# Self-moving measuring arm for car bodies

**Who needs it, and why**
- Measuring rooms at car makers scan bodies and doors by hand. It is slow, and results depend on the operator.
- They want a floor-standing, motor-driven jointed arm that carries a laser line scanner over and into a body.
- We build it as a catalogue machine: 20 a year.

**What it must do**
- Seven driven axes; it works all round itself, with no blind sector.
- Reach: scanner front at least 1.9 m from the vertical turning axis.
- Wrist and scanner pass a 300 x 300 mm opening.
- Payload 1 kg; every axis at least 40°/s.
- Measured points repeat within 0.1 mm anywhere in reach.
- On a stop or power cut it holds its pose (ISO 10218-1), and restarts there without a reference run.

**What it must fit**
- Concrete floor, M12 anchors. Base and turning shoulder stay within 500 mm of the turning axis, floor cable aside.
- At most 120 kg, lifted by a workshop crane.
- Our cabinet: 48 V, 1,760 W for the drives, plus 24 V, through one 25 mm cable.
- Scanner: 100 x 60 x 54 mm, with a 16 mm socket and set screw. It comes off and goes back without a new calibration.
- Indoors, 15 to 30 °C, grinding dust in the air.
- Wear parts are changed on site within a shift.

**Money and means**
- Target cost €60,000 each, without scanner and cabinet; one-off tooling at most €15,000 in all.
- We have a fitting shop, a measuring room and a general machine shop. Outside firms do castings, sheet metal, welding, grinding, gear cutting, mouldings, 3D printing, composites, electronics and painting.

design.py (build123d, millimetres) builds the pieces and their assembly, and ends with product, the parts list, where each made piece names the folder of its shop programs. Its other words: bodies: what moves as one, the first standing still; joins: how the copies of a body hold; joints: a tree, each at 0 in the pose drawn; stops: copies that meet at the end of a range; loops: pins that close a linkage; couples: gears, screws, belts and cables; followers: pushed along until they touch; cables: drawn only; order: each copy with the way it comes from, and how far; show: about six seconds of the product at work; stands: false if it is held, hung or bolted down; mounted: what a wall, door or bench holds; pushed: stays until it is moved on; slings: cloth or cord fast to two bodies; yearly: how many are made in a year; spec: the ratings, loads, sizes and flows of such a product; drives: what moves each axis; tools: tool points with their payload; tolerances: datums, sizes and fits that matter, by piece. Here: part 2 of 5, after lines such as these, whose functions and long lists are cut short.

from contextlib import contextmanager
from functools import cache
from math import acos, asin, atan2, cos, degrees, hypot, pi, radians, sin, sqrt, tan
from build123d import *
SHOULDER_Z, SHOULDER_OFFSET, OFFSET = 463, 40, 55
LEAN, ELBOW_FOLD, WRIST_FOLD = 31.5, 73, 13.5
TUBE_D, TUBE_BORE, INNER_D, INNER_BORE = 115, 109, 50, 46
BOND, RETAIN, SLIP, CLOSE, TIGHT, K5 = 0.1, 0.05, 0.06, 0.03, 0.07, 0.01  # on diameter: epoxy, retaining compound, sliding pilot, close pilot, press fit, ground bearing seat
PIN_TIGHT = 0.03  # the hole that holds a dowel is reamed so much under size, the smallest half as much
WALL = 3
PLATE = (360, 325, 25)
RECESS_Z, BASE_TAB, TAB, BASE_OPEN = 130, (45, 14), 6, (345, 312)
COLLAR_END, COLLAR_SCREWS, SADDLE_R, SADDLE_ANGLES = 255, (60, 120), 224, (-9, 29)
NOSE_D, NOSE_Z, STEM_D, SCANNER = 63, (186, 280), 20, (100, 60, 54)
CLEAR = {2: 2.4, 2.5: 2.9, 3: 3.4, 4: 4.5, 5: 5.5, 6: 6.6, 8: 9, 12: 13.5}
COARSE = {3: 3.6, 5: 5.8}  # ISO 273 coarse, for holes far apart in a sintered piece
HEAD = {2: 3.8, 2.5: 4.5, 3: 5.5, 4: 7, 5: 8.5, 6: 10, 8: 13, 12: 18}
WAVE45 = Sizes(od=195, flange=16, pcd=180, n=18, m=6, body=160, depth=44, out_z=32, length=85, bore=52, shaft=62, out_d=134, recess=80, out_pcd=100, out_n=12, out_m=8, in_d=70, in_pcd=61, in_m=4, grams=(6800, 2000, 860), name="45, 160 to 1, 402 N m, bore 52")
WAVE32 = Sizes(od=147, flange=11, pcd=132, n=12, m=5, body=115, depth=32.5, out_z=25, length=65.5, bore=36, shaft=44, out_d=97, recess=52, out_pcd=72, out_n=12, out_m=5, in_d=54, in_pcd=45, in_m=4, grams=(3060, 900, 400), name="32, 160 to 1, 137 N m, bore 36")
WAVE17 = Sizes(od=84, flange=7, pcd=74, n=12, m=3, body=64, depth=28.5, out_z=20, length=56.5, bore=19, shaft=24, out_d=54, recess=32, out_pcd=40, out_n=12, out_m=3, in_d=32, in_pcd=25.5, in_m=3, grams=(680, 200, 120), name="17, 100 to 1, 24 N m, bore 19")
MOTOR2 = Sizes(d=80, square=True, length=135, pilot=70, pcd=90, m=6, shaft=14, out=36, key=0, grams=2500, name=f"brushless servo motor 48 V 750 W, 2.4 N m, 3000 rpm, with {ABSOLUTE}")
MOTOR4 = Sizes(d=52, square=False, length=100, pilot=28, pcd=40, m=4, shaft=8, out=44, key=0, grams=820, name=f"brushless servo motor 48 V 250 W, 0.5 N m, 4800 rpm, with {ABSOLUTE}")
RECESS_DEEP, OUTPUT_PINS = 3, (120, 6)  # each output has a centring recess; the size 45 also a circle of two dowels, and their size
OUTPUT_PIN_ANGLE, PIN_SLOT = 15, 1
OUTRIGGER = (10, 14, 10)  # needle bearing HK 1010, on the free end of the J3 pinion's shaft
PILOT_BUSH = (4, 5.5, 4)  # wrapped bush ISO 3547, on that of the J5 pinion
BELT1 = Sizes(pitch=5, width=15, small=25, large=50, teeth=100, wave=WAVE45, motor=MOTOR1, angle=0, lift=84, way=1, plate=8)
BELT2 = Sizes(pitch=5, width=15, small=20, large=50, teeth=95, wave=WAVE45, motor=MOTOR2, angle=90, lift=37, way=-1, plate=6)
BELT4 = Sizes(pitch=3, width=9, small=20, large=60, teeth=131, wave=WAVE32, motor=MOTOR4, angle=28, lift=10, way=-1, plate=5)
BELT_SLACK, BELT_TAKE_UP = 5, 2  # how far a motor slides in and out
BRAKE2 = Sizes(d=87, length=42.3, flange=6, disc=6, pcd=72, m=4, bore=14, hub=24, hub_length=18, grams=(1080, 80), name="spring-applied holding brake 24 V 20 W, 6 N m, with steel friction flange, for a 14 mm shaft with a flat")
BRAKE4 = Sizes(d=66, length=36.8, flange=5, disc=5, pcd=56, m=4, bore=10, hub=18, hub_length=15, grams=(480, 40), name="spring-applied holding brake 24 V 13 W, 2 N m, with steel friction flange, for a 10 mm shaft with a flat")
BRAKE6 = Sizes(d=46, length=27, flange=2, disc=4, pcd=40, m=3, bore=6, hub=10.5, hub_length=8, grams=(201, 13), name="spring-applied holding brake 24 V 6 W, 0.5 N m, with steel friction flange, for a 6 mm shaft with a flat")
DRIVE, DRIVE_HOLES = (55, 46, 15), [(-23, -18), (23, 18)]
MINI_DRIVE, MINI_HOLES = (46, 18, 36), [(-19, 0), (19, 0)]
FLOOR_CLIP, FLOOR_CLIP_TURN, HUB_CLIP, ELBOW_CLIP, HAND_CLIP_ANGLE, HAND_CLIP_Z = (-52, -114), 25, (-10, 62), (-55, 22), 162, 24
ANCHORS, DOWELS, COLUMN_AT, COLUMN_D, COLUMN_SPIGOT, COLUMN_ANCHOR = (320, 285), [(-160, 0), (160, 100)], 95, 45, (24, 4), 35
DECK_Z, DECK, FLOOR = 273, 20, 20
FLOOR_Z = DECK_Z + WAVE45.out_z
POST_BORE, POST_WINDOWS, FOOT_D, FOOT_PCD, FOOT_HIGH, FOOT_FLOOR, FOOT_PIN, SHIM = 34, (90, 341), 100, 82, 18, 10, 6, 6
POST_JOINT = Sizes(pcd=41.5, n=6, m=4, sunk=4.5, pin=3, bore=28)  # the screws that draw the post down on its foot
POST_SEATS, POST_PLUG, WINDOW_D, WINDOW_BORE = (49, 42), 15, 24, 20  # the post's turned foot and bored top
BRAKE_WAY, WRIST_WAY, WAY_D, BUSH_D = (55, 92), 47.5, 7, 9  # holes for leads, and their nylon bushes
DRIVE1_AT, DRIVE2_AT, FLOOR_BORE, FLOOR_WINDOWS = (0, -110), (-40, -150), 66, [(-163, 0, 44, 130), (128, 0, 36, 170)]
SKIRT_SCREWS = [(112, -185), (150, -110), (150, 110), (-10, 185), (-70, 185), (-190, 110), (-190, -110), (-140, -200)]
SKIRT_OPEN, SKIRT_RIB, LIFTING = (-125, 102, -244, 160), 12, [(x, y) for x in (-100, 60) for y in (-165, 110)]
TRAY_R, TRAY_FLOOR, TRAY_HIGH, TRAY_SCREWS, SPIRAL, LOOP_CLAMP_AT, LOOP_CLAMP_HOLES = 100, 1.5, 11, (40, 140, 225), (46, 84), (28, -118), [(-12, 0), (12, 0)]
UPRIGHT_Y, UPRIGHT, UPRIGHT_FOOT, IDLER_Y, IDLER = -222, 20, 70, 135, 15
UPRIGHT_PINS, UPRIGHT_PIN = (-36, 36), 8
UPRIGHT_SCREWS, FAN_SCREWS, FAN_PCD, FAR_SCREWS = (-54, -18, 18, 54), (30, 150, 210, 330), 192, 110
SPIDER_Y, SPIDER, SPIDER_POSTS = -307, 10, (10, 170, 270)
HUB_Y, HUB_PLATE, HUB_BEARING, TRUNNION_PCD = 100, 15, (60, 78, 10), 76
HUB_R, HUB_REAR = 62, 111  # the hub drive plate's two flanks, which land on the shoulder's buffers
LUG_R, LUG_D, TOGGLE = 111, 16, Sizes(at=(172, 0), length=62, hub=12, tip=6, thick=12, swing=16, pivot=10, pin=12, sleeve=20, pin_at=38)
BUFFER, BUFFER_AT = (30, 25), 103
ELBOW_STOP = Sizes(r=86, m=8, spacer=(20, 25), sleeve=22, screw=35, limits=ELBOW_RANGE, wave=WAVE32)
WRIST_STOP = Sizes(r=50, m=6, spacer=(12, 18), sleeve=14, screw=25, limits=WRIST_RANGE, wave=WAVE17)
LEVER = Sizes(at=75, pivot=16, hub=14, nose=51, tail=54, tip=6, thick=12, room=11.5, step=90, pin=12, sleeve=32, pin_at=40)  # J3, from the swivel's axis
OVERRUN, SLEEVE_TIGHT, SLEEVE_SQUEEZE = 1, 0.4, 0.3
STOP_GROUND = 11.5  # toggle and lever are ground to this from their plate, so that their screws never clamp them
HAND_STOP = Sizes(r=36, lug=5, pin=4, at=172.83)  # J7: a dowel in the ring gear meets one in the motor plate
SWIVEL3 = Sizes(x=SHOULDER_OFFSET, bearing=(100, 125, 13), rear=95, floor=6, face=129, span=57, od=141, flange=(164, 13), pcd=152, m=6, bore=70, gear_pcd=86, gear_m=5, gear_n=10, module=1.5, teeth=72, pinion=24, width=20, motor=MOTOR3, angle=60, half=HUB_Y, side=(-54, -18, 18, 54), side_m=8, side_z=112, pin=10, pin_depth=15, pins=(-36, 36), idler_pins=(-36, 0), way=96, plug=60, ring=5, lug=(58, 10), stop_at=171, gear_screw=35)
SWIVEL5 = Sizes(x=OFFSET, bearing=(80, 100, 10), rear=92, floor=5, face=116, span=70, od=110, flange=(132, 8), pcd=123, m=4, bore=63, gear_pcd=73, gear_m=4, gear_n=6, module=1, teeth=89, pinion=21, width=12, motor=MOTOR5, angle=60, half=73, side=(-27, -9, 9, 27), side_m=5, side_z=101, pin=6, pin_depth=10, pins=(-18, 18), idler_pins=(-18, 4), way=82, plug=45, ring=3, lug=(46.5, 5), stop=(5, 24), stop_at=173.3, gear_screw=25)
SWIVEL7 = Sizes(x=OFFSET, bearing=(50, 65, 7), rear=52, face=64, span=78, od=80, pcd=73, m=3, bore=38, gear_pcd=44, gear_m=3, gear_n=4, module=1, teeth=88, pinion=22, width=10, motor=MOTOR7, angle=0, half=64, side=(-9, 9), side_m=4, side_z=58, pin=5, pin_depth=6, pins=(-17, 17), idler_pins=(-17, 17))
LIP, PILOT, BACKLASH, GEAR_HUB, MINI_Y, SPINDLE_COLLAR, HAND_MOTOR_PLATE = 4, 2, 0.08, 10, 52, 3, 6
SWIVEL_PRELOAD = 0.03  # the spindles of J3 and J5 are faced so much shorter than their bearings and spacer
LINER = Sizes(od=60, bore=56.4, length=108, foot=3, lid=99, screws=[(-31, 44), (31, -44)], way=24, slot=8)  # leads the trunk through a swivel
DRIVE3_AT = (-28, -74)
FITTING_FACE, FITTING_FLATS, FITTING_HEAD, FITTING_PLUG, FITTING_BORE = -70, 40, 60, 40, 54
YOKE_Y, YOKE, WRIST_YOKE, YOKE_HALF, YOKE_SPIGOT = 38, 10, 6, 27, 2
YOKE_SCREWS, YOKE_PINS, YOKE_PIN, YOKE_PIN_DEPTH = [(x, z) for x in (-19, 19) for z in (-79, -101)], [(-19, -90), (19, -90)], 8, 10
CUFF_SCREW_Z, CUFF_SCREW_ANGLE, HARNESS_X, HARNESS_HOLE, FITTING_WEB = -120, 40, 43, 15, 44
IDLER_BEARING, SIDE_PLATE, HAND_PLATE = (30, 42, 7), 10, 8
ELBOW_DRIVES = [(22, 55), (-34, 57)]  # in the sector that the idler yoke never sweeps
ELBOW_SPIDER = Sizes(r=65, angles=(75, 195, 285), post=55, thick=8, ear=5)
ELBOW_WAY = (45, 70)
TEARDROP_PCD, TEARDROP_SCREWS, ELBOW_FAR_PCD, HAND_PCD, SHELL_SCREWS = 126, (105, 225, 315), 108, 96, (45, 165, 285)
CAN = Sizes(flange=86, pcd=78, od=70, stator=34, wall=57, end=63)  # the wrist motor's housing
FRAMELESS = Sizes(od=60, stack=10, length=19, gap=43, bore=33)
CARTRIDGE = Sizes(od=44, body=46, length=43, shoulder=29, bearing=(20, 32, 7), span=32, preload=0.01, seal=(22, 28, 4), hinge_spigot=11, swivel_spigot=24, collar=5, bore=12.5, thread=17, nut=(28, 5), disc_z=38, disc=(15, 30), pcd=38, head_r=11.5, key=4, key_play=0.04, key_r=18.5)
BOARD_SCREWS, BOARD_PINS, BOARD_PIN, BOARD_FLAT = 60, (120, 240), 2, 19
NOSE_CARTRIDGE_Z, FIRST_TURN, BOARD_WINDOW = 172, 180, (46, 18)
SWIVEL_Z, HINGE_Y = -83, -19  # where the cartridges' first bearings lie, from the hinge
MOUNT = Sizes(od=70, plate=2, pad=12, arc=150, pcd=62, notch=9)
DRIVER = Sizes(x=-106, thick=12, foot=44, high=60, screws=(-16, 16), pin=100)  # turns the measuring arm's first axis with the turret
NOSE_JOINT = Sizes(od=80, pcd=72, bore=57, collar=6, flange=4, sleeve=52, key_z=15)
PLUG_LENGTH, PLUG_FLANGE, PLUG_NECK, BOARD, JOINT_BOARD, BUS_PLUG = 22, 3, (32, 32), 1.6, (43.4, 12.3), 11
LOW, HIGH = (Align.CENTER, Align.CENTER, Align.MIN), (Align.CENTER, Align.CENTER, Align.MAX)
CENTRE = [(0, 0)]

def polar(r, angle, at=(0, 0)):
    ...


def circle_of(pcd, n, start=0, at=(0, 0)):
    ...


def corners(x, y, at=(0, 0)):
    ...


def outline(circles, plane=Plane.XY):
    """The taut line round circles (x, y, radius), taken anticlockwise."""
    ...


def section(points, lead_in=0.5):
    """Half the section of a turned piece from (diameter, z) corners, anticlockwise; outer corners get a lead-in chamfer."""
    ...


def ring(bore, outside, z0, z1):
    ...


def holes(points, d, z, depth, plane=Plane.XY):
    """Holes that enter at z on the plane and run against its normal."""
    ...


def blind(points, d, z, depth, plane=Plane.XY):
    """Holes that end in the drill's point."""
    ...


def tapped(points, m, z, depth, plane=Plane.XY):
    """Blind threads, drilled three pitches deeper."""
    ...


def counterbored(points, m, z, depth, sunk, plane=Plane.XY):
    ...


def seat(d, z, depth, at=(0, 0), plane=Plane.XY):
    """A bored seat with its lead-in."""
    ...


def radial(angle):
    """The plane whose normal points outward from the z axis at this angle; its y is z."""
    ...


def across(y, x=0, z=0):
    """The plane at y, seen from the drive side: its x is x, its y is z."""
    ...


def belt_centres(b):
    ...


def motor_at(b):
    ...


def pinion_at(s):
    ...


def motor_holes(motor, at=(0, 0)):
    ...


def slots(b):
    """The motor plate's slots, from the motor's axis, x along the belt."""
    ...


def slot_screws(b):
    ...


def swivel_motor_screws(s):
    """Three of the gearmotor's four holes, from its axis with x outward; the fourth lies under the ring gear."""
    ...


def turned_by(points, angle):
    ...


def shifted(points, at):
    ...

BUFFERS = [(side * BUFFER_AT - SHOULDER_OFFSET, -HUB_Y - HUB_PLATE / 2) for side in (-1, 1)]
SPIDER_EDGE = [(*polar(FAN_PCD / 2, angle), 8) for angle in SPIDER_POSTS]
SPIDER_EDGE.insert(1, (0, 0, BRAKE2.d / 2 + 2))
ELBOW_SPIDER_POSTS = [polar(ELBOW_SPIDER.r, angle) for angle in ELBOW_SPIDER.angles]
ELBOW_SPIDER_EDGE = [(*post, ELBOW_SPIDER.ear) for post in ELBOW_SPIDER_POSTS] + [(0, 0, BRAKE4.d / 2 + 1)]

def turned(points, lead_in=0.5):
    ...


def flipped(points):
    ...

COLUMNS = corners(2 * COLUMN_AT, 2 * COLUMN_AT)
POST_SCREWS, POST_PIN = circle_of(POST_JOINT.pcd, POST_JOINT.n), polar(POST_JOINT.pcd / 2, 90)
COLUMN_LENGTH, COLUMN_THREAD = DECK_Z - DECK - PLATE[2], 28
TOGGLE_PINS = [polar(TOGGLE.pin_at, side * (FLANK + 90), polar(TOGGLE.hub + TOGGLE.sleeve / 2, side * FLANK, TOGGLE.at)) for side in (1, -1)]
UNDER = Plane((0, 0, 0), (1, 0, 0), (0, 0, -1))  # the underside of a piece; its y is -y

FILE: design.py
def make_column():
    """Its spigots centre the deck, and so the J1 reducer, on the post."""
    d, long = COLUMN_SPIGOT[0] - SLIP, COLUMN_SPIGOT[1]
    with BuildPart() as column:
        revolve(section([(0, -long), (d, -long), (d, 0), (COLUMN_D, 0), (COLUMN_D, COLUMN_LENGTH), (d, COLUMN_LENGTH), (d, COLUMN_LENGTH + long), (0, COLUMN_LENGTH + long)], 1), Axis.Z)
        tapped(CENTRE, 12, COLUMN_LENGTH + long, COLUMN_THREAD)
        tapped(CENTRE, 12, long, COLUMN_THREAD, UNDER)
        tapped([(0, RECESS_Z - PLATE[2])], 5, COLUMN_D / 2, 14, radial(0))
    return column.part


def make_deck():
    w, reach = WAVE45, max(x for x, y in slot_screws(BELT1))
    posts = [(x, y, COLUMN_D / 2 + 1) for x, y in COLUMNS]
    with BuildPart() as deck:
        extrude(outline(posts + [(reach, -43, 12), (reach, 43, 12)]), DECK, dir=(0, 0, 1))
        seat(w.body, DECK, DECK)
        holes(circle_of(w.pcd, w.n) + slot_screws(BELT1), w.m, DECK, DECK)
        holes(COLUMNS, CLEAR[12], DECK, DECK)
        holes(COLUMNS, COLUMN_SPIGOT[0], 0, COLUMN_SPIGOT[1] + 0.5, UNDER)
        holes(TOGGLE_PINS, TOGGLE.pin - PIN_TIGHT, DECK, DECK)
        holes([TOGGLE.at], 8, DECK, DECK)
    return deck.part


def make_stop_toggle():
    """The turret's lug swings it onto either buffer, which lets J1 pass a half turn each way."""
    t = TOGGLE
    with BuildPart() as toggle:
        extrude(outline([(0, 0, t.hub), (-t.length, 0, t.tip)]), STOP_GROUND, dir=(0, 0, 1))
        holes(CENTRE, t.pivot + 0.3, STOP_GROUND, STOP_GROUND)
    return toggle.part


def make_post_foot():
    """Screwed to the post from below. With it off, and the window bushes out, deck and J1 reducer slide off the post."""
    j = POST_JOINT
    with BuildPart() as foot:
        revolve(section([(j.bore, 0), (FOOT_D, 0), (FOOT_D, 10), (64, 10), (64, FOOT_HIGH), (POST_SEATS[0], FOOT_HIGH), (POST_SEATS[0], FOOT_FLOOR), (j.bore, FOOT_FLOOR)]), Axis.Z)
        holes(circle_of(FOOT_PCD, 4, 45), CLEAR[8], 10, 10)
        holes(circle_of(FOOT_PCD, 2), FOOT_PIN - PIN_TIGHT, 10, 10)
        counterbored(POST_SCREWS, j.m, 0, FOOT_FLOOR, j.sunk, UNDER)
        holes([POST_PIN], j.pin - PIN_TIGHT, FOOT_FLOOR, FOOT_FLOOR)
    return foot.part


def make_post_shim():
    """Slides out from under the foot, so that a new J1 belt passes round the post."""
    with BuildPart() as shim:
        extrude(outline([(x, y, 12) for x, y in corners(FOOT_D - 24, FOOT_D - 24)]), SHIM, dir=(0, 0, 1))
        holes(circle_of(FOOT_PCD, 4, 45), CLEAR[8], SHIM, SHIM)
        holes(circle_of(FOOT_PCD, 2), CLEAR[FOOT_PIN], SHIM, SHIM)
    return shim.part


PLUG_TOP, POST_Z = SWIVEL_Z - CARTRIDGE.collar, PLATE[2] + SHIM + FOOT_FLOOR
POST_LENGTH = SHOULDER_Z + PLUG_TOP - PLUG_FLANGE - POST_Z


def make_post():
    foot, top, long, deep = POST_SEATS[0] - CLOSE, POST_SEATS[1], FOOT_HIGH - FOOT_FLOOR + 1, POST_LENGTH - POST_PLUG - 0.5
    with BuildPart() as post:
        revolve(section([(POST_BORE, 0), (foot - 1, 0), (foot, 0.5), (foot, long), (INNER_D, long), (INNER_D, POST_LENGTH), (top + 1, POST_LENGTH), (top, POST_LENGTH - 0.5), (top, deep), (POST_BORE, deep)], 0), Axis.Z)
        holes([(0, z - POST_Z) for z in POST_WINDOWS], WINDOW_D, INNER_D / 2, INNER_D / 2, radial(180))  # the harness climbs inside
        tapped(POST_SCREWS, POST_JOINT.m, 0, 10, UNDER)
        blind([(POST_PIN[0], -POST_PIN[1])], POST_JOINT.pin, 0, 5, UNDER)
    return post.part


FLOOR_SCREWS, FLOOR_PINS = ([(x - SHOULDER_OFFSET, y) for y in (UPRIGHT_Y - UPRIGHT / 2, IDLER_Y + IDLER / 2) for x in row] for row in (UPRIGHT_SCREWS, UPRIGHT_PINS))
DRIVER_SCREWS, TRAY_HOLES = [(DRIVER.x - DRIVER.thick / 2, y) for y in DRIVER.screws], [polar(TRAY_R + 6, angle) for angle in TRAY_SCREWS]
OUTPUT_PIN_HOLES = circle_of(OUTPUT_PINS[0], 2, OUTPUT_PIN_ANGLE)
STOP_POST, STOP_THREAD = HUB_REAR - HUB_R, 17
UPRIGHT_DROP = SHOULDER_Z - FLOOR_Z - FLOOR


def make_turret_floor():
    w, x0, x1, y0 = WAVE45, -SHOULDER_OFFSET - UPRIGHT_FOOT + 6, -SHOULDER_OFFSET + UPRIGHT_FOOT - 6, UPRIGHT_Y - UPRIGHT + 6
    with BuildPart() as floor:
        extrude(outline([(x0, y0, 6), (x1, y0, 6)] + [(x, y, 12) for x, y in SKIRT_SCREWS]), FLOOR, dir=(0, 0, 1))
        for x, y, wide, long in FLOOR_WINDOWS:
            extrude(outline([(*p, 10) for p in corners(wide - 20, long - 20, (x, y))]), FLOOR, dir=(0, 0, 1), mode=Mode.SUBTRACT)
        holes(CENTRE, FLOOR_BORE, FLOOR, FLOOR)
        counterbored(circle_of(w.out_pcd, w.out_n), w.out_m, FLOOR, FLOOR, 10)
        holes(OUTPUT_PIN_HOLES[:1], OUTPUT_PINS[1] - PIN_TIGHT, FLOOR, FLOOR)
        with BuildSketch():  # the second dowel stands in the reducer, and only clocks the floor
            with Locations(OUTPUT_PIN_HOLES[1]):
                SlotCenterToCenter(PIN_SLOT, OUTPUT_PINS[1] + SLIP, rotation=OUTPUT_PIN_ANGLE)
        extrude(amount=FLOOR, mode=Mode.SUBTRACT)
        holes(FLOOR_SCREWS + BUFFERS[:1], CLEAR[8], FLOOR, FLOOR)
        holes(FLOOR_PINS, UPRIGHT_PIN - PIN_TIGHT, FLOOR, FLOOR)
        holes([(-LUG_R, 0)], LUG_D - PIN_TIGHT, FLOOR, FLOOR)
        holes(DRIVER_SCREWS, CLEAR[5], FLOOR, FLOOR)
        holes(BUFFERS[1:] + LIFTING, 8, FLOOR, FLOOR)  # the four spare threads take DIN 580 M8 eye bolts, with the cheeks off
        tapped(SKIRT_SCREWS, 5, FLOOR, 12)
        tapped(shifted(DRIVE_HOLES, DRIVE2_AT) + TRAY_HOLES + shifted(LOOP_CLAMP_HOLES, LOOP_CLAMP_AT) + [FLOOR_CLIP], 3, FLOOR, 8)
    return floor.part


def make_stop_post():
    """Lifts the front buffer to the hub drive plate's narrow flank."""
    with BuildPart() as post:
        revolve(section(ring(0, BUFFER[0], 0, STOP_POST)), Axis.Z)
        tapped(CENTRE, 8, STOP_POST, STOP_THREAD)
        tapped(CENTRE, 8, 0, STOP_THREAD, UNDER)
    return post.part


def make_harness_tray():
    """The flat leads stand on edge on it, and wind and unwind like a clock spring."""
    outside = 2 * TRAY_R + 4
    with BuildPart() as tray:
        revolve(section([(FLOOR_BORE + 2, 0), (outside, 0), (outside, TRAY_HIGH), (2 * TRAY_R, TRAY_HIGH), (2 * TRAY_R, TRAY_FLOOR), (FLOOR_BORE + 2, TRAY_FLOOR)], 0), Axis.Z)
        with Locations((LOOP_CLAMP_AT[0] - 4, -TRAY_R, TRAY_FLOOR)):
            Box(36, 24, TRAY_HIGH, align=LOW, mode=Mode.SUBTRACT)
        with Locations(TRAY_HOLES):
            Cylinder(5.5, WALL, align=LOW)
        holes(TRAY_HOLES, COARSE[3], WALL, WALL)
        holes(circle_of(WAVE45.out_pcd, WAVE45.out_n), HEAD[WAVE45.out_m] + 1, WALL, WALL)  # the floor's screws go in through it
    return tray.part


def make_driver_bracket():
    """Holds a long, springy pin whose tip lies in the keyway of the first measuring joint."""
    d = DRIVER
    with BuildPart() as bracket:
        extrude(outline([(-d.foot / 2, 0, 0), (d.foot / 2, 0, 0), (d.foot / 2 - 3, 14, 3), (0, d.high, 8), (3 - d.foot / 2, 14, 3)]), d.thick, dir=(0, 0, 1))
        holes([(0, d.high)], CARTRIDGE.key - PIN_TIGHT, d.thick, d.thick)
        tapped([(x, d.thick / 2) for x in d.screws], 5, 0, 11, across(0))
    return bracket.part


def foot_holes(thick):
    tapped([(x, thick / 2) for x in UPRIGHT_SCREWS], 8, 0, 18, across(-UPRIGHT_DROP))
    blind([(x, thick / 2) for x in UPRIGHT_PINS], UPRIGHT_PIN, 0, 13, across(-UPRIGHT_DROP))


def make_drive_upright():
    w, (_, high), hub = WAVE45, motor_at(BELT2), (0, 0, WAVE45.od / 2 + 9)
    with BuildPart() as plate:
        extrude(outline([(-UPRIGHT_FOOT, -UPRIGHT_DROP, 0), (UPRIGHT_FOOT, -UPRIGHT_DROP, 0), hub, (56, high + 26, 8), (-56, high + 26, 8), hub]), UPRIGHT, dir=(0, 0, 1))
        extrude(outline([(x, y, 8) for x, y in corners(MOTOR2.d - 4, MOTOR2.d + 4, (0, high + 2))]), UPRIGHT, dir=(0, 0, 1), mode=Mode.SUBTRACT)  # the motor passes here
        seat(w.body, UPRIGHT, UPRIGHT)
        holes(circle_of(w.pcd, w.n) + slot_screws(BELT2), w.m, UPRIGHT, UPRIGHT)
        tapped([polar(FAN_PCD / 2, a) for a in FAN_SCREWS + SPIDER_POSTS], 5, UPRIGHT, 12)
        holes(flipped([BRAKE_WAY]), BUSH_D, UPRIGHT, UPRIGHT)
        holes(turned_by(side_screws(SWIVEL3, True)[:1], LEAN), 14, UPRIGHT, UPRIGHT)  # a driver reaches the gear case's screws
        foot_holes(UPRIGHT)
    return plate.part


def make_idler_upright():
    with BuildPart() as plate:
        extrude(outline([(-UPRIGHT_FOOT, -UPRIGHT_DROP, 0), (UPRIGHT_FOOT, -UPRIGHT_DROP, 0), (0, 0, 66)]), IDLER, dir=(0, 0, 1))
        extrude(outline([(-26, -82, 20), (26, -82, 20)]), IDLER, dir=(0, 0, 1), mode=Mode.SUBTRACT)
        seat(HUB_BEARING[0] + 4, IDLER, IDLER)
        holes(circle_of(TRUNNION_PCD, 4, 45), 6, IDLER, IDLER)
        holes(circle_of(FAR_SCREWS, 3, 90), 5, IDLER, IDLER)
        foot_holes(IDLER)
    return plate.part


def make_shoulder_trunnion():
    d, _, wide = HUB_BEARING
    neck = wide + IDLER_Y + IDLER - HUB_Y - HUB_PLATE
    with BuildPart() as pin:
        revolve(section([(50, 0), (d - RETAIN, 0), (d - RETAIN, wide), (d + 4 - SLIP, wide), (d + 4 - SLIP, neck), (88, neck), (88, neck + 7), (50, neck + 7)]), Axis.Z)
        holes(circle_of(TRUNNION_PCD, 4, 45), CLEAR[6], neck + 7, 7)
    return pin.part


TORQUE_RING = -UPRIGHT_Y - WAVE45.out_z - HUB_Y - HUB_PLATE


def make_torque_ring():
    w = WAVE45
    with BuildPart() as drum:
        pilot, deep = w.recess - SLIP, RECESS_DEEP - 0.5
        revolve(section([(74, -deep), (pilot, -deep), (pilot, 0), (118, 0), (118, TORQUE_RING), (82 - SLIP, TORQUE_RING), (82 - SLIP, TORQUE_RING + 4), (74, TORQUE_RING + 4)]), Axis.Z)
        holes(circle_of(w.out_pcd, w.out_n), CLEAR[w.out_m], TORQUE_RING, TORQUE_RING)
    return drum.part


def side_screws(s, drive_side):
    """Screws from a side plate into a gear case; the pinion leaves room for only half of them on the idler side."""
    return [(s.x + x, s.side_z) for x in s.side if drive_side or x < 0 or s is SWIVEL7]


def side_pins(s, drive_side):
    """Dowels in reamed holes carry the hinge's torque from a side plate into the gear case."""
    return [(s.x + x, s.side_z) for x in (s.pins if drive_side else s.idler_pins)]


def make_hub_drive_plate():
    s, w = SWIVEL3, WAVE45
    with BuildPart() as plate:
        extrude(outline([(0, 0, HUB_R), (HUB_REAR - 8, BUFFER_AT - BUFFER[0] / 2 - 3, 8), (HUB_REAR - 8, s.face - 8, 8), (8 - HUB_R, s.face - 8, 8)]), HUB_PLATE, dir=(0, 0, 1))
        seat(82, HUB_PLATE, HUB_PLATE)
        holes(circle_of(w.out_pcd, w.out_n) + side_screws(s, True), CLEAR[8], HUB_PLATE, HUB_PLATE)
        holes(side_pins(s, True), s.pin, HUB_PLATE, HUB_PLATE)
        tapped([(HUB_CLIP[0], -HUB_CLIP[1])], 3, 0, 8, UNDER)
    return plate.part


def make_hub_idler_plate():
    s, (d, od, wide) = SWIVEL3, HUB_BEARING
    with BuildPart() as plate:
        extrude(outline([(0, 0, od / 2 + 10), (68 - s.x - 6, s.face - 8, 8), (-s.x - 6, s.face - 8, 8)]), HUB_PLATE, dir=(0, 0, 1))
        holes(CENTRE, od - 6, HUB_PLATE, HUB_PLATE)
        seat(od + RETAIN, HUB_PLATE, wide)
        holes(flipped(side_screws(s, False)), CLEAR[s.side_m], HUB_PLATE, HUB_PLATE)
        holes(flipped(side_pins(s, False)), s.pin, HUB_PLATE, HUB_PLATE)
    return plate.part


def motor_plate(b):
    """Holds a motor by its flange; the slots tension the belt."""
    motor, m = b.motor, 4 if b is BELT4 else 6
    edge = [(0, 0, 26), (-46, 15, 7), (-46, -15, 7)] if b is BELT4 else [(x, y, 8) for x, y in corners(motor.d - 4, motor.d + 26)]
    with BuildPart() as plate:
        extrude(outline(edge), b.plate, dir=(0, 0, 1))
        holes(CENTRE, motor.pilot, b.plate, b.plate)
        holes(motor_holes(motor), CLEAR[motor.m], b.plate, b.plate)
        with BuildSketch():
            with Locations(shifted(slots(b), ((BELT_SLACK - BELT_TAKE_UP) / 2, 0))):
                SlotCenterToCenter(BELT_SLACK + BELT_TAKE_UP, CLEAR[m])
        extrude(amount=b.plate, mode=Mode.SUBTRACT)
    return plate.part


def make_base_motor_plate():
    return motor_plate(BELT1)


def make_shoulder_motor_plate():
    return motor_plate(BELT2)


def make_elbow_motor_plate():
    return motor_plate(BELT4)


def input_z(w):
    return w.length - w.out_z - 1


STUB_END = -SPIDER_Y + UPRIGHT_Y + SPIDER + BRAKE2.flange + BRAKE2.hub_length + 1 - input_z(WAVE45) - BELT2.width - 5
STUB4_END = SIDE_PLATE + ELBOW_SPIDER.post + ELBOW_SPIDER.thick + BRAKE4.flange + BRAKE4.hub_length + 1 - input_z(WAVE32) - BELT4.width - 5


def flat_at(d):
    return d / 2 - d / 12


def drive_flat(d, z0, z1):
    with Locations((flat_at(d), 0, z0)):
        Box(d, 2 * d, z1 - z0, align=(Align.MIN, Align.CENTER, Align.MIN), mode=Mode.SUBTRACT)


def brake_stub(w, b, end):
    """Carries a brake on a reducer's input, so that the arm is held whatever the belt does."""
    d, neck = b.bore - SLIP, end - b.hub_length - 2
    with BuildPart() as stub:
        revolve(section([(0, -3), (w.bore - SLIP, -3), (w.bore - SLIP, 0), (w.in_d + 2, 0), (w.in_d + 2, 5), (b.bore + 6, 5), (b.bore + 6, neck), (d, neck), (d, end), (0, end)]), Axis.Z)
        holes(circle_of(w.in_pcd, 6), CLEAR[w.in_m], 5, 5)
        drive_flat(b.bore, neck + 1, end)
    return stub.part


def make_brake_stub():
    return brake_stub(WAVE45, BRAKE2, STUB_END)


def make_elbow_brake_stub():
    return brake_stub(WAVE32, BRAKE4, STUB4_END)


def make_elbow_brake_spider():
    t = ELBOW_SPIDER.thick
    with BuildPart() as plate:
        extrude(outline(ELBOW_SPIDER_EDGE), t, dir=(0, 0, 1))
        holes(CENTRE, 30, t, t)
        holes(ELBOW_SPIDER_POSTS, CLEAR[4], t, t)
        holes(circle_of(BRAKE4.pcd, 3, 90), BRAKE4.m, t, t)
    return plate.part


def make_brake_spider():
    posts = [polar(FAN_PCD / 2, a) for a in SPIDER_POSTS]
    with BuildPart() as plate:
        extrude(outline(SPIDER_EDGE), SPIDER, dir=(0, 0, 1))
        holes(CENTRE, 30, SPIDER, SPIDER)
        holes(posts, CLEAR[5], SPIDER, SPIDER)
        holes(circle_of(BRAKE2.pcd, 3, 90), BRAKE2.m, SPIDER, SPIDER)
    return plate.part


# ================================================================ Swivels
def race(s, share):
    """A diameter that share of the way across the swivel's bearing."""
    return round(s.bearing[0] + share * (s.bearing[1] - s.bearing[0]))


def case_side_holes(s):
    for side in (True, False):
        plane = across(-s.half) if side else Plane((0, s.half, 0), (-1, 0, 0), (0, 1, 0))
        tapped([((x - s.x) * (1 if side else -1), z - s.rear) for x, z in side_screws(s, side)], s.side_m, 0, 2 * s.side_m + 2, plane)
        blind([((x - s.x) * (1 if side else -1), z - s.rear) for x, z in side_pins(s, side)], s.pin - PIN_TIGHT, 0, s.pin_depth + 1, plane)


def stop_z(s):
    """Height of the J5 stop pin in the gear case: under the ring gear, in the way of the stop ring's lug."""
    return s.face - PILOT - s.width - s.rear - s.stop[0] / 2 - 0.5


def stop_ring(s):
    """Lies under the ring gear's screws; its lug meets the stop either way round."""
    reach, wide = s.lug
    with BuildPart() as plate:
        with BuildSketch() as shape:
            Circle(s.way / 2)
            add(outline([(x, y, 1.5) for x, y in corners(reach - 3, wide - 3, (reach / 2, 0))]))
            fillet(shape.vertices().sort_by_distance((s.way / 2, 0, 0))[:2], wide / 4)
        extrude(amount=s.ring)
        holes(CENTRE, s.bore - 1, s.ring, s.ring)
        holes(circle_of(s.gear_pcd, s.gear_n, s.angle), CLEAR[s.gear_m], s.ring, s.ring)
    return plate.part


LEVER_FLANK = 180 - degrees(acos((LEVER.hub - LEVER.tip) / LEVER.tail))
LEVER_PINS = [polar(LEVER.pin_at, side * (LEVER_FLANK + 90), polar(LEVER.hub + LEVER.sleeve / 2 - SLEEVE_SQUEEZE, side * LEVER_FLANK, (-LEVER.at, 0))) for side in (1, -1)]
LEVER_ROOMS = [corners(LEVER.at, 2 * LEVER.hub + 6, (-LEVER.at - 5, 0)), corners(70, 2 * SWIVEL3.half, (-LEVER.step - 35, 0))]


def make_stop_lever():
    """The J3 lug lands flat on its nose, and its tail squeezes one of two polyurethane sleeves. Made for 580 N m: drive, weight and swing together."""
    k, slant = LEVER, radians(180 - SWIVEL3.stop_at)
    flank = [(k.at - r, r * tan(slant) - SWIVEL3.lug[1] / 2 / cos(slant)) for r in (k.nose, k.at)]
    with BuildPart() as lever:
        with BuildSketch() as shape:
            add(outline([(0, 0, k.hub), (-k.tail, 0, k.tip)]))
            Polygon(*flank, *[(x, -y) for x, y in flank[::-1]], align=None)
            fillet(shape.vertices().sort_by_distance((k.hub, 0, 0))[:2], 3)
        extrude(amount=STOP_GROUND)
        holes(CENTRE, k.pivot + 0.3, STOP_GROUND, STOP_GROUND)
    return lever.part


def make_upper_arm_stop_ring():
    return stop_ring(SWIVEL3)


def make_forearm_stop_ring():
    return stop_ring(SWIVEL5)


def make_swivel_liner():
    """Stands still in the spindle. The trunk is tied in its channel, clear of the spindle and of the measuring arm; its foot keeps the gears' grease in."""
    k = LINER
    with BuildPart() as liner:
        Cylinder(k.od / 2, k.length, align=LOW)
        Cylinder(k.lid / 2, k.foot, align=LOW)
        for spot in k.screws:
            extrude(outline([(0, 0, 12), (*spot, 5)]), k.foot, dir=(0, 0, 1))
        for s in (SWIVEL3, SWIVEL5):
            holes([pinion_at(s)], s.motor.d + 1, k.foot, k.foot)
        seat(k.bore, k.length, k.length)
        with Locations([(-k.way, side * (k.slot / 2 + 1), 0) for side in (1, -1)]):
            Box(k.slot + 1, 2, k.length, align=LOW)
        with Locations([(-k.way + k.slot / 2 - 1.5, 0, z) for z in (6, k.length - 9)]):  # eyes for the ties
            Box(1.5, k.slot + 6, 3, align=LOW, mode=Mode.SUBTRACT)
        holes(k.screws, CLEAR[3], k.foot, k.foot)
    return liner.part


LINER_SCREWS = [(x, -y) for x, y in LINER.screws]  # seen from behind


def lever_room(box):
    (x1, y1), _, (x0, y0), _ = box
    return outline([(x, y, 8) for x, y in corners(x1 - x0 - 16, y1 - y0 - 16, ((x0 + x1) / 2, 0))])

def gear_case(s):
    """Bulkhead between the side plates, with rooms for ring gear and pinion; the rear bearing pilots in it."""
    t, motor, at, wide = s.face - s.rear, s.motor, pinion_at(s), max(s.side) + 6
    hub, y = (0, 0, s.flange[0] / 2), s.half - 7
    with BuildPart() as case:
        extrude(outline([hub, (wide + 4, y, 7), (-wide, y, 7), *[(*pin, LEVER.pin + 2) for pin in LEVER_PINS], (-wide, -y, 7), (wide, -y, 7)] if s is SWIVEL3 else [hub, (*at, s.half - at[1]), (-wide, y, 7), hub, (-wide, -y, 7), (wide, -y, 7)]), t, dir=(0, 0, 1))
        holes(CENTRE, s.bearing[1] + RETAIN, t, PILOT)
        holes(CENTRE, race(s, 0.7), t, t - s.floor + 1)
        holes(CENTRE, s.way, t, t)
        holes([at], motor.pcd + HEAD[motor.m] + 2.5, t, t - s.floor)
        holes([at], motor.pilot, t, t)
        holes(shifted(turned_by(swivel_motor_screws(s), s.angle), at), CLEAR[motor.m], t, t)
        tapped(circle_of(s.pcd, 6, 30), s.m, t, 2 * s.m + 2)
        case_side_holes(s)
        if s is SWIVEL5:
            holes([(0, stop_z(s))], s.stop[0] - PIN_TIGHT, hub[2], hub[2] - race(s, 0.7) / 2 + 1, radial(180))
            tapped(LINER_SCREWS + [(ELBOW_CLIP[0], -ELBOW_CLIP[1])], 3, 0, 7, UNDER)
        else:
            for room in LEVER_ROOMS:
                extrude(lever_room(room), LEVER.room, dir=(0, 0, 1), mode=Mode.SUBTRACT)
            holes([(-LEVER.at, 0)], LEVER.pivot - PIN_TIGHT, t, t)
            holes(LEVER_PINS, LEVER.pin - PIN_TIGHT, t, t)
            holes(LINER_SCREWS, 3, 0, s.floor, UNDER)
            tapped(shifted(DRIVE_HOLES, (DRIVE3_AT[0], -DRIVE3_AT[1])), 3, 0, 7, UNDER)
    return case.part


def swivel_housing(s):
    od, (flange, thick) = s.bearing[1] + RETAIN, s.flange
    with BuildPart() as housing:
        revolve(section([(od, 0), (flange, 0), (flange, thick), (s.od, thick), (s.od, s.span + LIP), (race(s, 0.7), s.span + LIP), (race(s, 0.7), s.span), (od, s.span)]), Axis.Z)
        holes(circle_of(s.pcd, 6, 30), CLEAR[s.m], thick, thick)
        holes(shifted(turned_by(swivel_motor_screws(s)[::2], s.angle), pinion_at(s)), CLEAR[s.motor.m], thick, thick)  # a key reaches the gearmotor's screws
        if s is SWIVEL3:
            holes([(pinion_at(s)[0], -pinion_at(s)[1])], OUTRIGGER[1] - PIN_TIGHT, 0, OUTRIGGER[2] + 0.5, UNDER)
        else:
            blind([(pinion_at(s)[0], -pinion_at(s)[1])], PILOT_BUSH[1] - PIN_TIGHT, 0, PILOT_BUSH[2] + 0.8, UNDER)
        for angle in COLLAR_SCREWS if s is SWIVEL3 else ():
            holes([(0, s.span / 2)], 4, s.od / 2, 10, radial(angle))
    return housing.part


def swivel_spacer(s):
    length = s.span + PILOT - 2 * s.bearing[2] - (LIP if s is SWIVEL7 else 0)
    return turned(ring(race(s, 0.72), s.bearing[1] - 0.1, 0, length), 0.3)


def spindle(s):
    """Bonded into the outer tube. The ring gear's screws draw its back-to-back bearings together, so that the tube has no play."""
    d, seat_end, plug = s.bearing[0] - RETAIN, s.span + PILOT - SWIVEL_PRELOAD, TUBE_BORE - BOND
    collar = s.span + PILOT + LIP + 1
    end = collar + SPINDLE_COLLAR + s.plug
    with BuildPart() as shaft:
        revolve(section([(s.bore, -PILOT), (s.bore + 3 - SLIP, -PILOT), (s.bore + 3 - SLIP, 0), (d, 0), (d, seat_end), (race(s, 0.3), seat_end), (race(s, 0.3), collar), (TUBE_D, collar), (TUBE_D, collar + SPINDLE_COLLAR), (plug, collar + SPINDLE_COLLAR), (plug, end), (TUBE_BORE - 6, end), (TUBE_BORE - 6, collar + 6), (s.bore, collar + 6)]), Axis.Z)
        tapped(circle_of(s.gear_pcd, s.gear_n), s.gear_m, 0, 2 * s.gear_m + 3, UNDER)
    return shaft.part


def gaps(module, teeth, z0, z1):
    """Cuts involute tooth gaps of 20 degrees; a tooth stands on +x."""
    pitch = module * teeth / 2
    base, root, tip = pitch * cos(radians(20)), pitch - 1.25 * module, pitch + module + 0.2
    involute = lambda r: tan(acos(min(base / r, 1))) - acos(min(base / r, 1))
    half = lambda r: degrees((pi * module / 2 + BACKLASH) / (2 * pitch) - involute(pitch) + involute(r))
    low = max(base, root)
    with BuildSketch(Plane.XY.offset(z0)) as cut:
        with BuildSketch(mode=Mode.PRIVATE) as gap:
            with BuildLine():
                for side in (1, -1):
                    ThreePointArc(*[polar(r, side * half(r)) for r in (low, (low + tip) / 2, tip)])
                Line(polar(tip, half(tip)), polar(tip, -half(tip)))
                Polyline(*[polar(r, side * half(r)) for r, side in dict.fromkeys(((low, 1), (root, 1), (root, -1), (low, -1)))])
            make_face()
        with PolarLocations(0, teeth, 180 / teeth):
            add(gap.sketch)
    extrude(cut.sketch, z1 - z0, dir=(0, 0, 1), mode=Mode.SUBTRACT)


def ring_gear(s, toothed=True, stock=0):
    """Its blank has no teeth, and stock for grinding on bore and face."""
    tip = s.module * (s.teeth + 2)
    with BuildPart() as gear:
        if s is SWIVEL7:
            bore, top = s.bore - 4, s.width
            revolve(section([(bore, -GEAR_HUB - 3), (s.bore - SLIP, -GEAR_HUB - 3), (s.bore - SLIP, -GEAR_HUB), (race(s, 0.3), -GEAR_HUB), (race(s, 0.3), 0), (tip, 0), (tip, top), (bore, top)], 0), Axis.Z)
            counterbored(circle_of(s.gear_pcd, s.gear_n, 45), s.gear_m, top, top + GEAR_HUB, 6)
            holes(circle_of(MOUNT.pcd, 2, 90), 3, top, top)
            holes([(HAND_STOP.r, 0)], HAND_STOP.lug - PIN_TIGHT, top, top)
        else:
            revolve(section(ring(s.bore + 3 - 2 * stock, tip, 0, s.width + stock), 0), Axis.Z)
            holes(circle_of(s.gear_pcd, s.gear_n), CLEAR[s.gear_m], s.width + stock, s.width + stock)
        if toothed:
            gaps(s.module, s.teeth, 0, s.width)
    return gear.part


def keyway(motor):
    return motor.shaft / 2 + 0.45 * motor.key + 0.1


def pinion_width(s):
    """The stop ring's lug passes under those of the arms."""
    return s.width + 2 if s is SWIVEL7 else s.width - 1


def pinion(s, toothed=True, stock=0):
    motor, wide = s.motor, pinion_width(s)
    with BuildPart() as gear:
        revolve(section(ring(motor.shaft - 2 * stock, s.module * (s.pinion + 2), 0, wide), 0), Axis.Z)
        if toothed:
            Box(keyway(motor), motor.key, wide, align=(Align.MIN, Align.CENTER, Align.MIN), mode=Mode.SUBTRACT)  # DIN 6885
            gaps(s.module, s.pinion, 0, wide)
    return gear.part


def make_upper_arm_gear_case():
    return gear_case(SWIVEL3)


def make_upper_arm_housing():
    return swivel_housing(SWIVEL3)


def make_upper_arm_spacer():
    return swivel_spacer(SWIVEL3)


def make_upper_arm_spindle():
    return spindle(SWIVEL3)


def make_upper_arm_ring_gear():
    return ring_gear(SWIVEL3)


def make_upper_arm_pinion():
    return pinion(SWIVEL3)


def make_forearm_gear_case():
    return gear_case(SWIVEL5)


def make_forearm_housing():
    return swivel_housing(SWIVEL5)


def make_forearm_spacer():
    return swivel_spacer(SWIVEL5)


def make_forearm_spindle():
    return spindle(SWIVEL5)


def make_forearm_ring_gear():
    return ring_gear(SWIVEL5)


def make_forearm_pinion():
    return pinion(SWIVEL5)


def make_hand_spacer():
    return swivel_spacer(SWIVEL7)


def make_hand_ring_gear():
    return ring_gear(SWIVEL7)


def make_hand_pinion():
    return pinion(SWIVEL7)


MINI_SCREWS = [(x, side * MINI_Y) for side in (1, -1) for x, _ in MINI_HOLES]
HAND_PILOT = 66


def make_hand_bulkhead():
    s = SWIVEL7
    t, hub, y = s.face - s.rear, (0, 0, s.od / 2 + 2), s.half - 4
    with BuildPart() as plate:
        extrude(outline([hub, (20, y, 4), (-20, y, 4), hub, (-20, -y, 4), (20, -y, 4)]), t, dir=(0, 0, 1))
        seat(HAND_PILOT, t, t)
        holes(circle_of(s.pcd, 6), CLEAR[s.m], t, t)
        holes(MINI_SCREWS, 3, t, t)
        case_side_holes(s)
    return plate.part


def make_hand_housing():
    s = SWIVEL7
    with BuildPart() as housing:
        revolve(section([(race(s, 0.7), -3), (HAND_PILOT - SLIP, -3), (HAND_PILOT - SLIP, 0), (s.od, 0), (s.od, s.span), (s.bearing[1] + RETAIN, s.span), (s.bearing[1] + RETAIN, LIP), (race(s, 0.7), LIP)]), Axis.Z)
        tapped(circle_of(s.pcd, 6, 30), s.m, s.span, 8)
        tapped(circle_of(s.pcd, 6), s.m, 0, 9, UNDER)
        holes([(0, HAND_CLIP_Z)], 3, s.od / 2, 10, radial(HAND_CLIP_ANGLE))
    return housing.part


def make_hand_spindle():
    s = SWIVEL7
    d, end = s.bearing[0] - RETAIN, s.span + PILOT - LIP
    with BuildPart() as shaft:
        revolve(section([(s.bore, -3), (race(s, 0.3), -3), (race(s, 0.3), 0), (d, 0), (d, end), (s.bore, end)]), Axis.Z)
        tapped(circle_of(s.gear_pcd, s.gear_n, 45), s.gear_m, end, 8)
    return shaft.part


def make_hand_motor_plate():
    s, t, at = SWIVEL7, HAND_MOTOR_PLATE, pinion_at(SWIVEL7)
    with BuildPart() as plate:
        extrude(outline([(0, 0, s.od / 2 + 1), (*at, 12.5)]), t, dir=(0, 0, 1))
        holes(CENTRE, race(s, 0.7), t, t)
        holes(CENTRE, s.bearing[1] + RETAIN, 0, PILOT, UNDER)
        holes([at], s.motor.pilot, t, t)
        holes(motor_holes(s.motor, at), CLEAR[s.motor.m], t, t)
        counterbored(circle_of(s.pcd, 6, 30), s.m, t, t, 3.2)  # the stop's dowel passes over the heads
        holes([(-HAND_STOP.r, 0)], HAND_STOP.pin - PIN_TIGHT, t, t)
    return plate.part


# ================================================================ Elbow and wrist frames
def make_tube_fitting(flats=True):
    """Bonded into the tube's outer end; the yoke plates lie on its flats."""
    end, plug, room, web = -FITTING_HEAD - FITTING_PLUG, TUBE_BORE - BOND, TUBE_BORE - 7, -FITTING_WEB
    with BuildPart() as fitting:
        revolve(section([(room, end), (plug, end), (plug, -FITTING_HEAD), (TUBE_D, -FITTING_HEAD), (TUBE_D, 0), (FITTING_BORE, 0), (FITTING_BORE, web), (room, web)]), Axis.Z)
        for side in (90, 270) if flats else ():
            with Locations(radial(side).location * Pos(0, 0, YOKE_Y)):
                Box(TUBE_D, FITTING_FLATS, TUBE_D, align=(Align.CENTER, Align.MAX, Align.MIN), mode=Mode.SUBTRACT)
            tapped([(x, z - FITTING_FACE) for x, z in YOKE_SCREWS], 6, YOKE_Y, 12, radial(side))
            blind([(x, z - FITTING_FACE) for x, z in YOKE_PINS], YOKE_PIN - PIN_TIGHT, YOKE_Y, YOKE_PIN_DEPTH + 1, radial(side))
        holes([(HARNESS_X, 0), (-HARNESS_X, 0)], HARNESS_HOLE, 0, -web)  # a drive's plug passes; a split bush follows
        tapped(MOUNT_SCREWS, 3, 0, 8)
        for angle in (CUFF_SCREW_ANGLE, -CUFF_SCREW_ANGLE, 180 - CUFF_SCREW_ANGLE, 180 + CUFF_SCREW_ANGLE):
            holes([(0, CUFF_SCREW_Z - FITTING_FACE)], 4, TUBE_D / 2, 9, radial(angle))
    return fitting.part


MOUNT_SCREWS = circle_of(MOUNT.pcd, 2, 90)


def make_mount_ring():
    """The exoskeleton's side of each of the three mounts. Two soft pads on it carry and turn the inner arm, and nothing hard joins the two."""
    m = MOUNT
    with BuildPart() as mount:
        Cylinder(m.od / 2, m.plate, align=LOW)
        holes(CENTRE, FITTING_BORE, m.plate, m.plate)
        holes(MOUNT_SCREWS, CLEAR[3], m.plate, m.plate)
    return mount.part


def make_mount_flange():
    """The inner arm's side of a mount, bonded on the measuring joint's housing; the ring's screws pass its notches."""
    m = MOUNT
    with BuildPart() as flange:
        with BuildSketch():
            Circle(m.od / 2)
            Circle(CARTRIDGE.body / 2, mode=Mode.SUBTRACT)
            with PolarLocations(m.pcd / 2 + m.notch / 2, 2, 90):
                SlotCenterToCenter(m.notch, m.notch, mode=Mode.SUBTRACT)
        extrude(amount=m.plate)
    return flange.part


YOKE_WAIST, YOKE_CORNER = (OFFSET - YOKE_HALF, FITTING_FACE + 4), (OFFSET + YOKE_HALF - 10, FITTING_FACE + 2, 10)


def yoke_hub(w):
    return w.out_pcd / 2 + 1.5 * w.out_m + 2.5


def hinge_stops(s):
    """Where the two buffers stand on a side plate, for the drive yoke's outer and inner edge."""
    hub, r, (x, z, corner) = yoke_hub(s.wave), s.sleeve / 2, YOKE_CORNER
    slant = acos((hub + r) / s.r)
    outer = atan2(z, x) + acos((hub - corner) / hypot(x, z)) - slant
    inner = atan2(*YOKE_WAIST[::-1]) - acos(hub / hypot(*YOKE_WAIST)) + slant if s.r < hypot(*YOKE_WAIST) else -acos((YOKE_WAIST[0] - r) / s.r)
    return [polar(s.r, degrees(outer) - s.limits[0] + OVERRUN), polar(s.r, degrees(inner) - s.limits[1] - OVERRUN)]


def yoke(hub, thick, side):
    """A yoke plate before its hub is bored; side is 1 seen from the drive side, -1 from the other."""
    heel = FITTING_FACE - FITTING_FLATS
    waist = YOKE_WAIST
    head = [(0, 0, hub), (*waist, 0), YOKE_CORNER]
    foot = [(*waist, 0), (waist[0] + 3, heel + 3, 3), (OFFSET + YOKE_HALF - 3, heel + 3, 3), head[2]]
    with BuildPart() as plate:
        with BuildSketch() as shape:
            for edge in (head, foot):
                add(outline([(side * x, z, r) for x, z, r in edge][::side]))
            fillet(shape.vertices().sort_by_distance((side * waist[0], waist[1], 0))[0], 12)
        extrude(amount=thick, dir=(0, 0, 1))
        holes([(side * (OFFSET + x), z) for x, z in YOKE_SCREWS], CLEAR[6], thick, thick)
        holes([(side * (OFFSET + x), z) for x, z in YOKE_PINS], YOKE_PIN, thick, thick)
    return plate.part


def drive_yoke(w, thick):
    """Its spigot centres it in the reducer's output, in line with the idler bearing."""
    with BuildPart() as plate:
        add(yoke(yoke_hub(w), thick, -1))
        Cylinder((w.recess - CLOSE) / 2, YOKE_SPIGOT, align=HIGH)
        holes(CENTRE, w.shaft + 2, thick, thick + YOKE_SPIGOT)
        counterbored(circle_of(w.out_pcd, w.out_n), w.out_m, thick, thick, w.out_m + 0.2)
    return plate.part


def make_elbow_yoke():
    return drive_yoke(WAVE32, YOKE)


def make_wrist_yoke():
    return drive_yoke(WAVE17, WRIST_YOKE)


def make_idler_yoke():
    _, od, wide = IDLER_BEARING
    with BuildPart() as plate:
        add(yoke(od / 2 + 6, YOKE, -1))
        holes(CENTRE, od - 4, YOKE, YOKE)
        seat(od + RETAIN, YOKE, wide)
    return plate.part


def trunnion(s, plate):
    d, _, wide = IDLER_BEARING
    neck = wide + s.half - YOKE_Y - YOKE
    return turned([(24, 0), (d - RETAIN, 0), (d - RETAIN, wide), (d + 4, wide), (d + 4, neck), (d + TIGHT, neck), (d + TIGHT, neck + plate), (24, neck + plate)])


def make_elbow_trunnion():
    return trunnion(SWIVEL5, SIDE_PLATE)


def make_wrist_trunnion():
    return trunnion(SWIVEL7, HAND_PLATE)


ELBOW_STOPS, WRIST_STOPS = hinge_stops(ELBOW_STOP), hinge_stops(WRIST_STOP)
ELBOW_PLATE = [(0, 0, 76), (*ELBOW_STOPS[0], 11), (85, 101, 7), (22, 101, 7), (*ELBOW_STOPS[1], 11)]
HAND_SIDE = [(0, 0, 54), (OFFSET + 19, 59, 5), (OFFSET - 19, 59, 5)]


def mirrored(circles):
    return [(-x, y, r) for x, y, r in circles][::-1]


def make_elbow_drive_plate():
    w, s, t = WAVE32, SWIVEL5, SIDE_PLATE
    with BuildPart() as plate:
        extrude(outline(ELBOW_PLATE), t, dir=(0, 0, 1))
        holes([polar(belt_centres(BELT4) - BELT_SLACK, BELT4.angle)], MOTOR4.d + 2, t, t)  # the motor slides in here
        holes(ELBOW_STOPS, ELBOW_STOP.m, t, t)
        holes(ELBOW_SPIDER_POSTS, 4, t, t)
        holes([ELBOW_WAY], BUSH_D, t, t)
        seat(w.body, t, t)
        holes(circle_of(w.pcd, w.n), w.m, t, t)
        holes(slot_screws(BELT4), 4, t, t)
        holes([polar(TEARDROP_PCD / 2, a) for a in TEARDROP_SCREWS], 3, t, t)
        holes(side_screws(s, True), CLEAR[s.side_m], t, t)
        holes(side_pins(s, True), s.pin, t, t)
    return plate.part


def make_elbow_idler_plate():
    s, t = SWIVEL5, SIDE_PLATE
    drives = flipped([hole for spot in ELBOW_DRIVES for hole in shifted(DRIVE_HOLES, spot)])
    with BuildPart() as plate:
        extrude(outline(mirrored([(0, 0, 70), (61, 101, 7), (22, 101, 7), (-56, 75, 7)])), t, dir=(0, 0, 1))
        seat(IDLER_BEARING[0], t, t)
        holes([(-38, -12), (12, -43)], 26, t, t)
        holes(drives, 3, t, t)
        holes(flipped([polar(ELBOW_FAR_PCD / 2, a) for a in SHELL_SCREWS]), 4, t, t)
        holes(flipped(side_screws(s, False)), CLEAR[s.side_m], t, t)
        holes(flipped(side_pins(s, False)), s.pin, t, t)
    return plate.part


def make_wrist_drive_plate():
    w, s, t = WAVE17, SWIVEL7, HAND_PLATE
    with BuildPart() as plate:
        extrude(outline(HAND_SIDE + [(*WRIST_STOPS[1], 7)]), t, dir=(0, 0, 1))
        holes(WRIST_STOPS, WRIST_STOP.m, t, t)
        seat(w.body, t, t)
        holes(circle_of(w.pcd, w.n) + circle_of(CAN.pcd, 4, 15) + [polar(HAND_PCD / 2, a) for a in SHELL_SCREWS], 3, t, t)
        counterbored(side_screws(s, True), s.side_m, t, t, 4.2)
        holes(side_pins(s, True), s.pin, t, t)
        holes([(0, WRIST_WAY)], BUSH_D, t, t)
    return plate.part


def make_wrist_idler_plate():
    s, t = SWIVEL7, HAND_PLATE
    with BuildPart() as plate:
        extrude(outline(mirrored(HAND_SIDE)), t, dir=(0, 0, 1))
        seat(IDLER_BEARING[0], t, t)
        holes(flipped(circle_of(70, 3, 105)), 24, t, t)
        holes(flipped([polar(HAND_PCD / 2, a) for a in SHELL_SCREWS]), 3, t, t)
        counterbored(flipped(side_screws(s, False)), s.side_m, t, t, 4.2)
        holes(flipped(side_pins(s, False)), s.pin, t, t)
    return plate.part


STACK_Z = CAN.stator + (FRAMELESS.length - FRAMELESS.stack) / 2
ROTOR_Z, ROTOR_HUB = input_z(WAVE17) - HAND_PLATE, 24


def make_wrist_motor_housing():
    c, body, top = CAN, WAVE17.body, STACK_Z + FRAMELESS.stack
    with BuildPart() as can:
        revolve(section([(body, 0), (c.flange, 0), (c.flange, 4), (c.od, 4), (c.od, c.end), (22, c.end), (22, c.wall), (FRAMELESS.od - 3, c.wall), (FRAMELESS.od - 3, top), (FRAMELESS.od + BOND, top), (FRAMELESS.od + BOND, 24), (body, 24)]), Axis.Z)
        holes(circle_of(c.pcd, 4, 15), CLEAR[3], 4, 4)
        holes(circle_of(BRAKE6.pcd, 3, 90), BRAKE6.m, c.end, c.end - c.wall)
        holes([(0, 29)], WAY_D, c.od / 2, 7, radial(90))  # the motor's leads
    return can.part


STUB6_END = CAN.end + BRAKE6.length - 2 - ROTOR_Z


def make_wrist_rotor_hub():
    w, d, shoulder = WAVE17, BRAKE6.bore - SLIP, STACK_Z - 0.5 - ROTOR_Z
    with BuildPart() as hub:
        revolve(section([(0, -3), (w.bore - SLIP, -3), (w.bore - SLIP, 0), (FRAMELESS.bore + 4, 0), (FRAMELESS.bore + 4, shoulder), (FRAMELESS.bore - SLIP, shoulder), (FRAMELESS.bore - SLIP, ROTOR_HUB), (11, ROTOR_HUB), (11, CAN.end - ROTOR_Z), (d, CAN.end - ROTOR_Z), (d, STUB6_END), (0, STUB6_END)], 0.3), Axis.Z)
        holes(circle_of(w.in_pcd, 6), CLEAR[w.in_m], ROTOR_HUB, ROTOR_HUB)
        drive_flat(BRAKE6.bore, CAN.end - ROTOR_Z + 1, STUB6_END)
    return hub.part


NOSE_LENGTH, STEM_LENGTH, NOSE_SCREWS, NOSE_SCREW_ANGLE, NOSE_FLAT = NOSE_Z[1] - NOSE_Z[0], 32, (-17, -8), 170, (24, 2.5)
SHANK, STEM_BORE, STEM_SPIGOT, STEM_PIN, STEM_PIN_AT, PROBE_SOCKET, PROBE_FACE = 21, 7, (16, 12), 3, (0, -14), (16, 10), 0.6


NOSE_JOINT_SCREWS, NOSE_JOINT_PIN = circle_of(NOSE_JOINT.pcd, 4, 45), (NOSE_JOINT.pcd / 2, 0)
NOSE_COLLAR_Z, NOSE_WEB = NOSE_Z[0] - NOSE_JOINT.collar, 4


def make_nose_collar():
    """Bonded on the last measuring joint like the sockets on the others, so that no screw presses on its housing."""
    c, j = CARTRIDGE, NOSE_JOINT
    step, pilot = NOSE_CARTRIDGE_Z + c.shoulder - NOSE_COLLAR_Z, j.collar + 3
    with BuildPart() as collar:
        revolve(section([(c.body, 0), (j.od, 0), (j.od, j.collar), (j.bore - CLOSE, j.collar), (j.bore - CLOSE, pilot), (j.sleeve, pilot), (j.sleeve, step + 3), (c.od, step + 3), (c.od, step), (c.body, step)]), Axis.Z)
        holes(NOSE_JOINT_SCREWS, 3, j.collar, j.collar)
        holes([NOSE_JOINT_PIN], STEM_PIN - PIN_TIGHT, j.collar, j.collar)
        holes([(0, j.key_z)], c.key - PIN_TIGHT, j.sleeve / 2, j.sleeve / 4, radial(0))
    return collar.part


def make_nose():
    """Its face is the scanner's quick-change seat. Inside the sleeve a flange is screwed to the collar, on a pilot and a dowel."""
    j, floor = NOSE_JOINT, NOSE_LENGTH - SHANK - 1
    with BuildPart() as nose:
        revolve(section([(j.bore, 0), (j.od, 0), (j.od, j.flange), (NOSE_D, j.flange), (NOSE_D, NOSE_LENGTH - 3), (NOSE_D - 6, NOSE_LENGTH), (STEM_D, NOSE_LENGTH), (STEM_D, floor), (PROBE_SOCKET[0], floor), (PROBE_SOCKET[0], floor - NOSE_WEB), (j.bore, floor - NOSE_WEB)]), Axis.Z)
        with Locations(radial(NOSE_SCREW_ANGLE).location * Pos(0, NOSE_LENGTH, NOSE_D / 2 - NOSE_FLAT[1])):  # the flat that the screws lie in
            Box(NOSE_D, 2 * NOSE_FLAT[0], NOSE_D, align=LOW, mode=Mode.SUBTRACT)
        holes([(0, NOSE_LENGTH + z) for z in NOSE_SCREWS], 5, NOSE_D / 2, NOSE_D / 2, radial(NOSE_SCREW_ANGLE))
        holes(NOSE_JOINT_SCREWS, CLEAR[3], j.flange, j.flange)
        holes([NOSE_JOINT_PIN], STEM_PIN, j.flange, j.flange)
        blind([STEM_PIN_AT], STEM_PIN - PIN_TIGHT, NOSE_LENGTH, 7)
    return nose.part


def make_stem(flats=True):
    """Stays on its scanner. Shoulder, dowel and a flat under the set screws bring the laser line back to its place."""
    spigot, end = STEM_SPIGOT[0] - SLIP, STEM_LENGTH + STEM_SPIGOT[1]
    with BuildPart() as stem:
        revolve(section([(STEM_BORE, -SHANK), (STEM_D - SLIP, -SHANK), (STEM_D - SLIP, 0), (34, 0), (34, 2), (STEM_D, 5), (STEM_D, STEM_LENGTH), (spigot, STEM_LENGTH), (spigot, end), (STEM_BORE, end)]), Axis.Z)
        if flats:
            with Locations(Rot(0, 0, NOSE_SCREW_ANGLE)):
                drive_flat(STEM_D, -SHANK, -2)
            with Locations(Rot(0, 0, 270)):
                drive_flat(STEM_SPIGOT[0], STEM_LENGTH + 2, end)
            holes([STEM_PIN_AT], STEM_PIN, 5, 5)
    return stem.part


# ================================================================ Measuring arm
HAND_GEAR_Z = SWIVEL7.face + SWIVEL7.span + PILOT + GEAR_HUB


BOARD_HOLES, BOARD_PIN_HOLES = circle_of(CARTRIDGE.pcd, 3, BOARD_SCREWS), [polar(CARTRIDGE.pcd / 2, angle) for angle in BOARD_PINS]


def make_cartridge_housing(keyway=True):
    """Its shoulder stops it in a socket or the nose's collar, and its keyway clocks it there. A seal closes one end, board and cover the other."""
    c, od, (_, lip, deep) = CARTRIDGE, CARTRIDGE.bearing[1], CARTRIDGE.seal
    with BuildPart() as housing:
        revolve(section([(lip, -deep), (c.body - BOND, -deep), (c.body - BOND, c.shoulder), (c.od - BOND, c.shoulder), (c.od - BOND, c.length), (od + RETAIN, c.length), (od + RETAIN, 0), (lip, 0)], 0.3), Axis.Z)
        tapped(BOARD_HOLES, 2.5, c.length, 6)
        blind(BOARD_PIN_HOLES, BOARD_PIN - PIN_TIGHT / 2, c.length, 5)
        if keyway:
            with Locations((c.key_r, 0, 0)):
                Box(c.body, c.key + c.key_play, 3 * c.length, align=(Align.MIN, Align.CENTER, Align.CENTER), mode=Mode.SUBTRACT)
    return housing.part


def cartridge_shaft(spigot, bore, stock=0):
    c, d = CARTRIDGE, CARTRIDGE.bearing[0]
    low, journal = -c.collar - spigot, d + K5 + 2 * stock
    return turned([(bore, low), (d - BOND, low), (d - BOND, -c.collar), (c.seal[0], -c.collar), (c.seal[0], 0), (journal, 0), (journal, c.span - 2), (c.thread, c.span - 2), (c.thread, c.disc_z), (c.disc[0], c.disc_z), (c.disc[0], c.disc_z + 2), (bore, c.disc_z + 2)], 0.3)


def make_hinge_shaft(stock=0):
    """Solid, so that no dust gets through it to the disc."""
    return cartridge_shaft(CARTRIDGE.hinge_spigot, 0, stock)


def make_swivel_shaft(stock=0):
    return cartridge_shaft(CARTRIDGE.swivel_spigot, CARTRIDGE.bore, stock)


def make_cartridge_inner_spacer(stock=0):
    """Ground shorter than the outer one: the nut closes the difference and preloads the back-to-back pair with about 80 N."""
    d, _, wide = CARTRIDGE.bearing
    return turned(ring(d + 0.1, d + 3.5, -stock, CARTRIDGE.span - 2 * wide - CARTRIDGE.preload + stock), 0)


def make_cartridge_outer_spacer(stock=0):
    _, od, wide = CARTRIDGE.bearing
    return turned(ring(od - 3.5, od - 0.1, -stock, CARTRIDGE.span - 2 * wide + stock), 0)


def make_joint_board():
    with BuildPart() as board:
        Cylinder(JOINT_BOARD[0] / 2, BOARD, align=LOW)
        holes(CENTRE, JOINT_BOARD[1], BOARD, BOARD)
        holes(BOARD_HOLES, 2.7, BOARD, BOARD)
        holes(BOARD_PIN_HOLES, BOARD_PIN, BOARD, BOARD)
        with Locations((BOARD_FLAT, 0, 0)):  # the pins that enter the keyway pass here
            Box(JOINT_BOARD[0], JOINT_BOARD[0], BOARD, align=(Align.MIN, Align.CENTER, Align.MIN), mode=Mode.SUBTRACT)
    return board.part
